Subject: Long tips for our 10 µL hand pipettes

Hello,

We supply molecular biology labs with 2, 5 and 10 µL hand pipettes. Users complain that ordinary tips are too short for 1.5 mL tubes: the pipette goes into the tube and carries contamination over. We need a long disposable tip, delivered 96 to a rack, at 50 million tips a year.

The point must reach the tube's floor, 38 mm below its mouth, with the pipette outside. The lowest 25 mm may be at most 3 mm across, for small wells. Samples run from 0.2 to 10 µL. Users must see them, and a full one must stay 20 mm or more below the pipette. Little may cling, and nothing may wash off into the sample. Users touch the point against the vessel's wall with up to 0.2 N.

The pipette's cone is 3.1 mm across at its end, widens by 0.07 mm per mm, and should sit 5 mm deep. At that depth a typical tip should go on with under 30 N and come off with under 20 N; no tip may need more than 50 N and 40 N. Every tip must seal. The ejector sleeve has a 4.5 mm bore, stands 0.5 to 2 mm above a seated tip and travels 4 mm.

We keep our racks: 4.0 mm holes at 9 mm pitch, with the floor 42 mm below the deck's top. Points must hang at least 1.5 mm clear. Tips are mounted straight from the rack.

Tips work at 4 to 40 °C, meet ethanol and bleach, and are steamed in the rack at 121 °C for 20 minutes. To limit waste, keep each under 0.12 g.

We can pay 0.6 euro cent a tip, without the rack. Our maker is a cleanroom plastics moulder, who holds diameters of 3 to 4 mm to ±0.035 mm at best and cannot fill walls thinner than 0.2 mm.

Regards,
Purchasing, liquid handling

# The design

**Length, and what pushes on what**

The tube and the rack set the length between them. The point must go 38 mm down with the pipette outside, and the rack leaves 40.5 mm below its deck once the 1.5 mm clearance is taken off. I choose 43 mm overall with the hanging shoulder 4.2 mm below the mouth. That hangs 38.8 mm and leaves 3.2 mm over the rack's floor. With the point on the tube's floor, the mouth stands 5 mm above the tube.

The heaviest load is the mounting push, up to 50 N, which goes from the cone through the socket into the rack's deck. It must never reach the point. The ejector pushes on the mouth, against the cone's grip. In use there is only 0.2 N sideways at the point, but on a long lever.

At 0.6 cent there is no room for a second piece. A separate soft sealing ring would make a gentle seal, but it means another moulding and 50 million insertions. So the tip is one piece and its own wall must be the spring.

Steam at 121 °C rules out polystyrene, which softens near 100 °C. Polymethylpentene is clearer and stands the steam, but costs several times as much as polypropylene. I take an uncoloured, low-retention grade of medical polypropylene. It shows the sample, and needs no coating that could wash off.

**A seal that a hand can push on and off**

The obvious socket is a plain taper matching the cone. With diameters scattering by ±0.035 mm, it must be nominally tighter than that, say 0.05 mm. That is 1.6% of hoop strain, or about 20 MPa at a modulus of 1,300 MPa. On a 0.4 mm wall gripping over 4.1 mm, the hoop tension is 33 N, so the radial force is 2π times that, about 208 N. With friction of 0.25 and the cone's slope of 0.035, the push is 208 × 0.285 = 59 N. That is over the limit before any scatter.

So I relieve the socket and let the cone bear on two narrow rings, each 0.5 mm wide. The seal ring is 1.8 mm from the mouth. Its crest is 3.26 mm across, 0.06 mm tight on the seated cone, so the scatter leaves 0.025 to 0.095 mm of press. The guide ring is at 4.6 mm, with a crest of 3.12 mm, 0.01 mm tight. Without it the cone's end could shift 0.025 mm a side in the relief, and the point would wander by 0.3 mm.

I estimate radial forces of 71 N on the seal ring and 10 N on the guide ring, still to be tested. That gives 81 × 0.285 = 23 N on and 81 × 0.215 = 17 N off. Scaled with the press, the scatter gives 8 to 45 N on and 6 to 34 N off. The grip builds over the last 0.06 / 0.07 = 0.86 mm of the way in.

A ledge at 5.5 mm resists a hard push, half a millimetre past the seat. Its opening is 3.015 mm, so it catches the 3.1 mm cone end by 0.04 mm a side; how much it holds is to be tested. Above the rings, a lead-in 3.9 mm across at the mouth guides the cone in.

**A collar both soft and strong**

The wall round the seal has to stretch, yet the same collar must carry the push into the deck. A plain thin collar, 4.1 mm across, would bear on only 0.64 mm² around the 4.0 mm hole: 36 MPa at 23 N, above the 30 MPa or so at which polypropylene yields. A plain thick collar would have 0.75 mm of wall beside the seal ring, nearly double, and the push would rise with it.

I make the collar thick, 5.0 falling to 4.6 mm, and cut ten flutes in it, 0.37 to 0.25 mm deep. The wall under them is 0.4 mm beside the seal ring. The ribs between them reach the shoulder and bring the bearing area to about 1.8 mm²: 13 MPa at 23 N, 25 MPa at 45 N. The ribs' roots are rounded to 0.1 mm, so that the stretched wall has no notch.

Below the shoulder the body is 3.85 mm across, with 0.15 mm of play in the hole. At 3.95 mm the scatter could leave 0.015 mm, and tips could wedge.

The rim is 5.45 mm across and 0.7 mm high. Its flat face runs out to 5.25 mm, which gives the 4.5 mm sleeve a land of nearly 0.4 mm a side.

**The long shaft and the sample**

Past a neck at 10.4 to 11 mm, the shaft runs from 2.65 to 2.05 mm across at 33.3 mm, with 0.28 mm of wall. A 0.5 mm wall would add 24 mm³, or 0.02 g, and use nearly all the allowance for mass. At 0.2 N the stress at the shaft's top is 0.2 × 32 / 1.12 = 5.7 MPa. The point does give by more than 1 mm, which I accept for a slim shaft.

The end cone then narrows to 1.05 mm, and a nose to 0.7 mm, round a 0.3 mm orifice. Ten microlitres stand about 12 mm high, and 0.2 µL still stands 1.7 mm high, enough to see. The wall at the end face is 0.2 mm, just what the maker can fill, but 0.185 mm with the orifice at its upper limit, so the point must grow to at least 0.75 mm; a 0.55 mm point would leave 0.125 mm. The bore below the ledge has no pocket to hold liquid back, and its wetted part is polished to Ra 0.05.

**One straight pull**

Injection moulding suits both the volume and the thin wall. A cavity split lengthwise would leave a seam down to the point, where a drop could cling. I part the mould at the rim's widest line and pull along the axis, so any flash stays off the seal. This asks for taper on every long face, and for flutes that widen and run out toward the shoulder. The gate goes in the rim, the thickest section and the farthest from the orifice. The core's end passes through the orifice and is held in the cavity, so that the melt bends it less.

The rings and a bead resist the pull. Both rings must stretch to strip off the core, the seal ring the more: from 3.264 to 3.356 mm, or 2.8%. A low bead at 9.7 mm, which thickens the wall above the neck to 0.3 mm, stands 0.04 mm proud and must ride out of the cavity while warm; its foot is blended for that.

With 64 cavities and a 5 s shot, a year's tips take about 1,100 hours on one press. Nothing is bought in or assembled. The cavity draws off, the tip is stripped by its rim, the gate is cut, a camera checks the orifice, and the tips drop point down into the rack.

**Check against the brief**

- Reach of 38 mm, pipette outside: met, 43 mm long.
- Lowest 25 mm at most 3 mm across: met, 2.46 mm at its widest.
- Full sample 20 mm below the pipette: met, about 26 mm.
- Visible sample: met by the uncoloured, thin wall. Low retention: to be tested; there is no coating to wash off. What the resin's own additives shed isn't shown and needs an extraction test.
- Typical forces under 30 and 20 N: 23 and 17 N estimated at room temperature, to be tested; missed at 4 °C, as below.
- Limits of 50 and 40 N at 5 mm depth: 45 and 34 N estimated at room temperature, to be tested. At 4 °C polypropylene is a quarter or more stiffer, which makes about 56 and 42 N, and 22 N off for a typical tip: missed. The wall round the rings must be thinned, and the shoulder widened to keep its bearing area. The tightest tip, rammed to the ledge, would exceed both, at about 67 and 50 N; the ledge must move to within 0.1 mm of the seat.
- Every tip seals: 0.025 mm of press at the loosest; leak to be tested.
- Ejection: met for travel. At least 2 mm of stroke remains after contact, and the tightest tip needs 1.4 mm.
- Rack: met for fit, with at least 0.115 mm of play after scatter, 3.55 mm between rims at the 9 mm pitch and 3.2 mm under the point. The shoulder's 25 MPa at 45 N is close to yield and is to be tested.
- Sideways 0.2 N: met for strength, 5.7 MPa; each ring takes about 3 N.
- Steam, ethanol and bleach: the resin suits them; straightness and the rings' diameters after steaming are to be tested, as is the grip at 4 and 40 °C.
- Mass under 0.12 g: met, about 0.1 g.
- 50 million a year: within one 64-cavity press, if the 5 s shot holds; to be tested.
- 0.6 cent: not costed; resin, press time, mould and inspection must be priced before release. One moulding, no coating, no assembly and thin walls serve it.

Weak spots remain. The guide ring can be 0.025 mm loose at the end of its scatter. The bead may scuff in the cavity; if the mould trial shows it, the bead must be made lower. The point's wall has no margin for filling. The long bore also holds about 90 µL of air over a full sample. The column's 118 Pa stretches that air by about 0.1 µL, so the pipettes should be calibrated with this tip.

design.py (build123d, millimetres) builds the pieces and their assembly, and ends with product, the parts list, where each made piece names the folder of its shop programs. Its other words: bodies: what moves as one, the first standing still; order: each copy with the way it comes from, and how far; yearly: how many are made in a year; spec: the ratings, loads, sizes and flows of such a product; tolerances: datums, sizes and fits that matter, by piece.

FILE: design.py
"""Extended-length 10 µL pipette tip: one polypropylene moulding."""
from math import atan, cos, degrees, hypot, radians, sin, tan

from build123d import *


# The tip's axis is z, from the mouth (z = 0) to the point.
LENGTH = 43
DRAFT = 1

# Rim: its flat face takes the pipette's ejector
RIM_D = 5.45
RIM_H = 0.7
MOUTH_EDGE_R = 0.1
RIM_EDGE_R = 0.15
RIM_ROOT_R = 0.06

# Ribbed collar: its shoulder, notched by the flutes, carries the mounting push to a rack's deck (tip hole 10: 4.0)
COLLAR_D = 5.0
SHOULDER_D = 4.6
SHOULDER_Z = 4.2
SHOULDER_R = 0.05
FLUTES = 10
FLUTE_W = 0.7
FLUTE_Z = 1.2
FLOOR_D = 4.1  # of the flutes at the shoulder: the thin wall under them lets the seal stretch
FLOOR_R = 0.1

# Upper cone, bead and neck; the bead's foot is blended, so that the mould rides over it without shaving it
BODY_D = 3.85  # 3.95 could wedge in the rack's hole at the scatter of moulding
BAND_D = 3.25
BEAD_Z = 9.7
BEAD_W = 0.45
BEAD_H = 0.04
NECK_D = 3.22
NECK_Z = 10.4
NECK_R = 0.5

# Shaft, a fine step down to the end cone, and the steeper nose
SHAFT_D = 2.65
SHAFT_Z = 11
SHAFT_END_D = 2.05
STEP = 0.03
CONE_Z = 33.3
NOSE_D = 1.05
NOSE_Z = 40.5
POINT_D = 0.7  # 0.55 would leave a wall too thin to fill round the orifice

# Socket (tip 10: 3.4, narrowing 0.07 a mm) for 2, 5 and 10 µL pipettes (tip cone 10: 3.1 at its end, seated 5 deep)
SOCKET_D = 3.4
SOCKET_TAPER = 0.07
PIPETTE_CONE_D = 3.1
SEAT_Z = 5
LEAD_D = 3.9  # lead-in
LEAD_H = 0.9

# The socket is relieved round the cone, which bears on two narrow rings: the seal ring inside the mouth, and
# the guide ring at the cone's end, which keeps the tip from rocking. A ledge ends the relief and stops a hard push.
RELIEF = 0.05  # a side
RING_W = 0.5
SEAL_Z = 1.8
SEAL_PRESS = 0.06
GUIDE_Z = 4.6
GUIDE_PRESS = 0.01
STOP_Z = 5.5
RING_BAND = [-0.035, 0.035]  # of the rings' diameters

# Bore: smooth, with no step that could hold liquid back
WALL = 0.28
CONE_WALL = 0.25
ORIFICE_D = 0.3

BAND_Z = BEAD_Z - BEAD_W / 2
CONE_D = SHAFT_END_D - 2 * STEP


def socket_r(z):
    return (SOCKET_D - SOCKET_TAPER * z) / 2


def relieved(z):
    return socket_r(z) + RELIEF, z


def crest(z, press):
    """The crest of a ring that is tight by so much on the seated cone."""
    return (PIPETTE_CONE_D + SOCKET_TAPER * (SEAT_Z - z) - press) / 2, z


def corners(sketch, *places):
    """The corners of a half section that lie at these (radius, z)."""
    return [sketch.vertices().sort_by_distance((r, z, 0))[0] for r, z in places]


def bore_section():
    """Half section of the passage from mouth to orifice."""
    seal, guide = [(relieved(z - RING_W / 2), crest(z, press), relieved(z + RING_W / 2))
                   for z, press in ((SEAL_Z, SEAL_PRESS), (GUIDE_Z, GUIDE_PRESS))]
    socket_end = (socket_r(NECK_Z - WALL / 2), NECK_Z - WALL / 2)
    shaft_start = (SHAFT_D / 2 - WALL, SHAFT_Z - WALL / 2)
    with BuildSketch() as section:
        with BuildLine():
            Polyline((0, LENGTH), (0, 0), (LEAD_D / 2, 0), relieved(LEAD_H), seal[0])
            ThreePointArc(*seal)
            Line(seal[-1], guide[0])
            ThreePointArc(*guide)
            Polyline(guide[-1], relieved(STOP_Z), (socket_r(STOP_Z), STOP_Z), socket_end, shaft_start,
                     (CONE_D / 2 - CONE_WALL, CONE_Z), (NOSE_D / 2 - CONE_WALL, NOSE_Z),
                     (ORIFICE_D / 2, LENGTH), (0, LENGTH))
        make_face()
        fillet(corners(section, socket_end, shaft_start), NECK_R)
    return section.sketch


def make_tip():
    with BuildPart() as tip:
        # rim and collar
        mouth_edge = (RIM_D / 2, 0)
        rim_edge = (RIM_D / 2 - RIM_H * tan(radians(DRAFT)), RIM_H)
        rim_root = (COLLAR_D / 2, RIM_H)
        shoulder = (SHOULDER_D / 2, SHOULDER_Z)
        with BuildSketch(Plane.XZ) as collar:
            Polygon((0, 0), mouth_edge, rim_edge, rim_root, shoulder, (0, SHOULDER_Z), align=None)
            fillet(corners(collar, mouth_edge), MOUTH_EDGE_R)
            fillet(corners(collar, rim_edge), RIM_EDGE_R)
            fillet(corners(collar, rim_root), RIM_ROOT_R)
            fillet(corners(collar, shoulder), SHOULDER_R)
        revolve(axis=Axis.Z)

        # round-headed flutes, which widen toward the shoulder and leave the ribs between them
        head_z = FLUTE_Z + FLUTE_W / 2
        foot = FLUTE_W / 2 + (SHOULDER_Z - head_z) * tan(radians(DRAFT))
        with BuildSketch(Plane.YZ.offset(SOCKET_D / 2)):
            with BuildLine():
                Polyline((FLUTE_W / 2, head_z), (foot, SHOULDER_Z), (-foot, SHOULDER_Z), (-FLUTE_W / 2, head_z))
                ThreePointArc((-FLUTE_W / 2, head_z), (0, FLUTE_Z), (FLUTE_W / 2, head_z))
            make_face()
        flute = extrude(amount=(RIM_D - SOCKET_D) / 2, mode=Mode.PRIVATE)
        with PolarLocations(0, FLUTES, start_angle=90):
            add(flute, mode=Mode.SUBTRACT)

        # the flutes' floor, upper cone, bead, neck, shaft, end cone and nose
        bead_from, bead_to = (BAND_D / 2, BAND_Z), (BAND_D / 2, BAND_Z + BEAD_W)
        neck, shaft = (NECK_D / 2, NECK_Z), (SHAFT_D / 2, SHAFT_Z)
        with BuildSketch(Plane.XZ) as body:
            with BuildLine():
                Polyline(bead_to, neck, shaft, (SHAFT_END_D / 2, CONE_Z), (CONE_D / 2, CONE_Z),
                         (NOSE_D / 2, NOSE_Z), (POINT_D / 2, LENGTH), (0, LENGTH),
                         (0, RIM_H), (FLOOR_D / 2 + (SHOULDER_Z - RIM_H) * tan(radians(DRAFT)), RIM_H),
                         (FLOOR_D / 2, SHOULDER_Z), (BODY_D / 2, SHOULDER_Z), bead_from)
                ThreePointArc(bead_from, (BAND_D / 2 + BEAD_H, BEAD_Z), bead_to)
            make_face()
            fillet(corners(body, bead_from, neck), NECK_R)
            fillet(corners(body, shaft), WALL)
        revolve(axis=Axis.Z)

        # the ribs' roots, rounded so that the stretched wall has no notch
        roots = tip.edges().filter_by_position(Axis.Z, RIM_H + FLOOR_R, SHOULDER_Z - FLOOR_R)
        fillet(roots.filter_by(lambda edge: hypot(edge.center().X, edge.center().Y) < FLOOR_D / 2 + FLOOR_R), FLOOR_R)

        # socket, bore and orifice
        with BuildSketch(Plane.XZ):
            add(bore_section())
        revolve(axis=Axis.Z, mode=Mode.SUBTRACT)
    return tip.part


LEAN = degrees(atan((RIM_D - SHAFT_END_D) / 2 / (CONE_Z - RIM_H)))
AXIS_HEIGHT = SHAFT_END_D / 2 * cos(radians(LEAN)) + CONE_Z * sin(radians(LEAN))
LYING = Location((0, 0, AXIS_HEIGHT), (0, 90 + LEAN, 0))

# The pipette's cone stretches the rings over this last part of its way in.
WEDGE = round(SEAL_PRESS / SOCKET_TAPER, 2)
RING_FORCE = 71 + 10  # N on the seated cone, from the seal ring and the guide ring, with the wall that each stretches
FRICTION = 0.25
TIP_ON = round(RING_FORCE * (FRICTION + SOCKET_TAPER / 2))
TIP_OFF = round(RING_FORCE * (FRICTION - SOCKET_TAPER / 2))


def skin(r, z):
    """A point of the half section, in the tip's own axes."""
    return [round(r, 3), 0, round(z, 3)]


def place(r, z):
    return [round(v, 2) for v in (LYING * Pos(-r, 0, z)).position]


if __name__ == "__main__":
    assembly = Compound(children=[
        LYING * make_tip(),  # Tip-1
    ])

product = {
    "name": "Extended-length 10 µL pipette tip",
    "yearly": 50_000_000,
    # The resin is an uncoloured low-retention grade of medical polypropylene
    "pieces": {"Tip": {"folder": "tip", "material": "PP medical", "finish": "translucent white plastic"}},
    "bodies": {"tip": ["Tip-1"]},
    "order": [{"put": ["Tip-1"]}],
    # Over the rings' band the seal keeps 0.025 of press or more: 8 to 45 N on and 6 to 34 N off, all at one depth.
    # The orifice is held in size and in position to the socket; its polish holds for the whole wetted bore.
    "tolerances": {"Tip": {
        "datums": [[(RIM_D + LEAD_D) / 4, 0, 0], skin(*relieved((GUIDE_Z + SEAL_Z) / 2))],
        "features": [{"at": skin(*crest(SEAL_Z, SEAL_PRESS)), "size": RING_BAND, "ra": 0.05},
                     {"at": skin(*crest(GUIDE_Z, GUIDE_PRESS)), "size": RING_BAND},
                     {"at": skin((BODY_D + SHOULDER_D) / 4, SHOULDER_Z), "place": 0.1},
                     {"at": skin(ORIFICE_D / 2, LENGTH), "size": [-0.03, 0.03], "position": 0.5, "ra": 0.05}]}},
    "spec": {
        "size": [LENGTH, RIM_D, RIM_D],
        "grams": 0.1,
        "mates": [["Tip-1", "tip 10"]],
        "wetted": ["Tip-1"],
        "meets": ["water", "ethanol", "bleach", "autoclave"],
        "range_c": [4, 121],  # it pipettes at 4 to 40 and meets 121 only unloaded, in the autoclave
        # Liquid goes in and out at the orifice and fills only the last 12 mm; above it air moves
        "flows": [{"of": "water", "bar": 0.05, "in": place(0, LENGTH - 0.3), "out": place(0, LEAD_H), "bore": 0.25}],
        "acts": [
            {"act": "tip on", "mate": "tip cone 10", "from": 0, "to": SEAT_Z, "grip": "Tip-1",
             "at": place(SHOULDER_D / 2, SHOULDER_Z), "by": ["hoop stretch and friction of the two rings on the cone"],
             "curve": [[0, 0], [SEAT_Z - WEDGE, 0], [SEAT_Z, TIP_ON]], "source": "worked"},
            # The rack is the deep kind for extended tips: 40.3 or more from the deck's top to the floor.
            {"act": "lift", "mate": "tip hole 10", "from": 0, "to": LENGTH - SHOULDER_Z, "grip": "Tip-1",
             "at": place(COLLAR_D / 2, RIM_H), "by": ["weight"],
             "curve": [[0, 0.001], [LENGTH - SHOULDER_Z, 0.001]], "source": "worked"},
            # The ejector frees the rings within its 4 mm of travel, and the tip falls the rest of the way.
            {"act": "tip eject", "mate": "tip cone 10", "from": 0, "to": SEAT_Z, "grip": "Tip-1",
             "at": place((RIM_D + LEAD_D) / 4, 0), "by": ["friction of the two rings on the cone"],
             "curve": [[0, TIP_OFF], [WEDGE, 0], [SEAT_Z, 0]], "source": "worked"},
        ],
    },
}
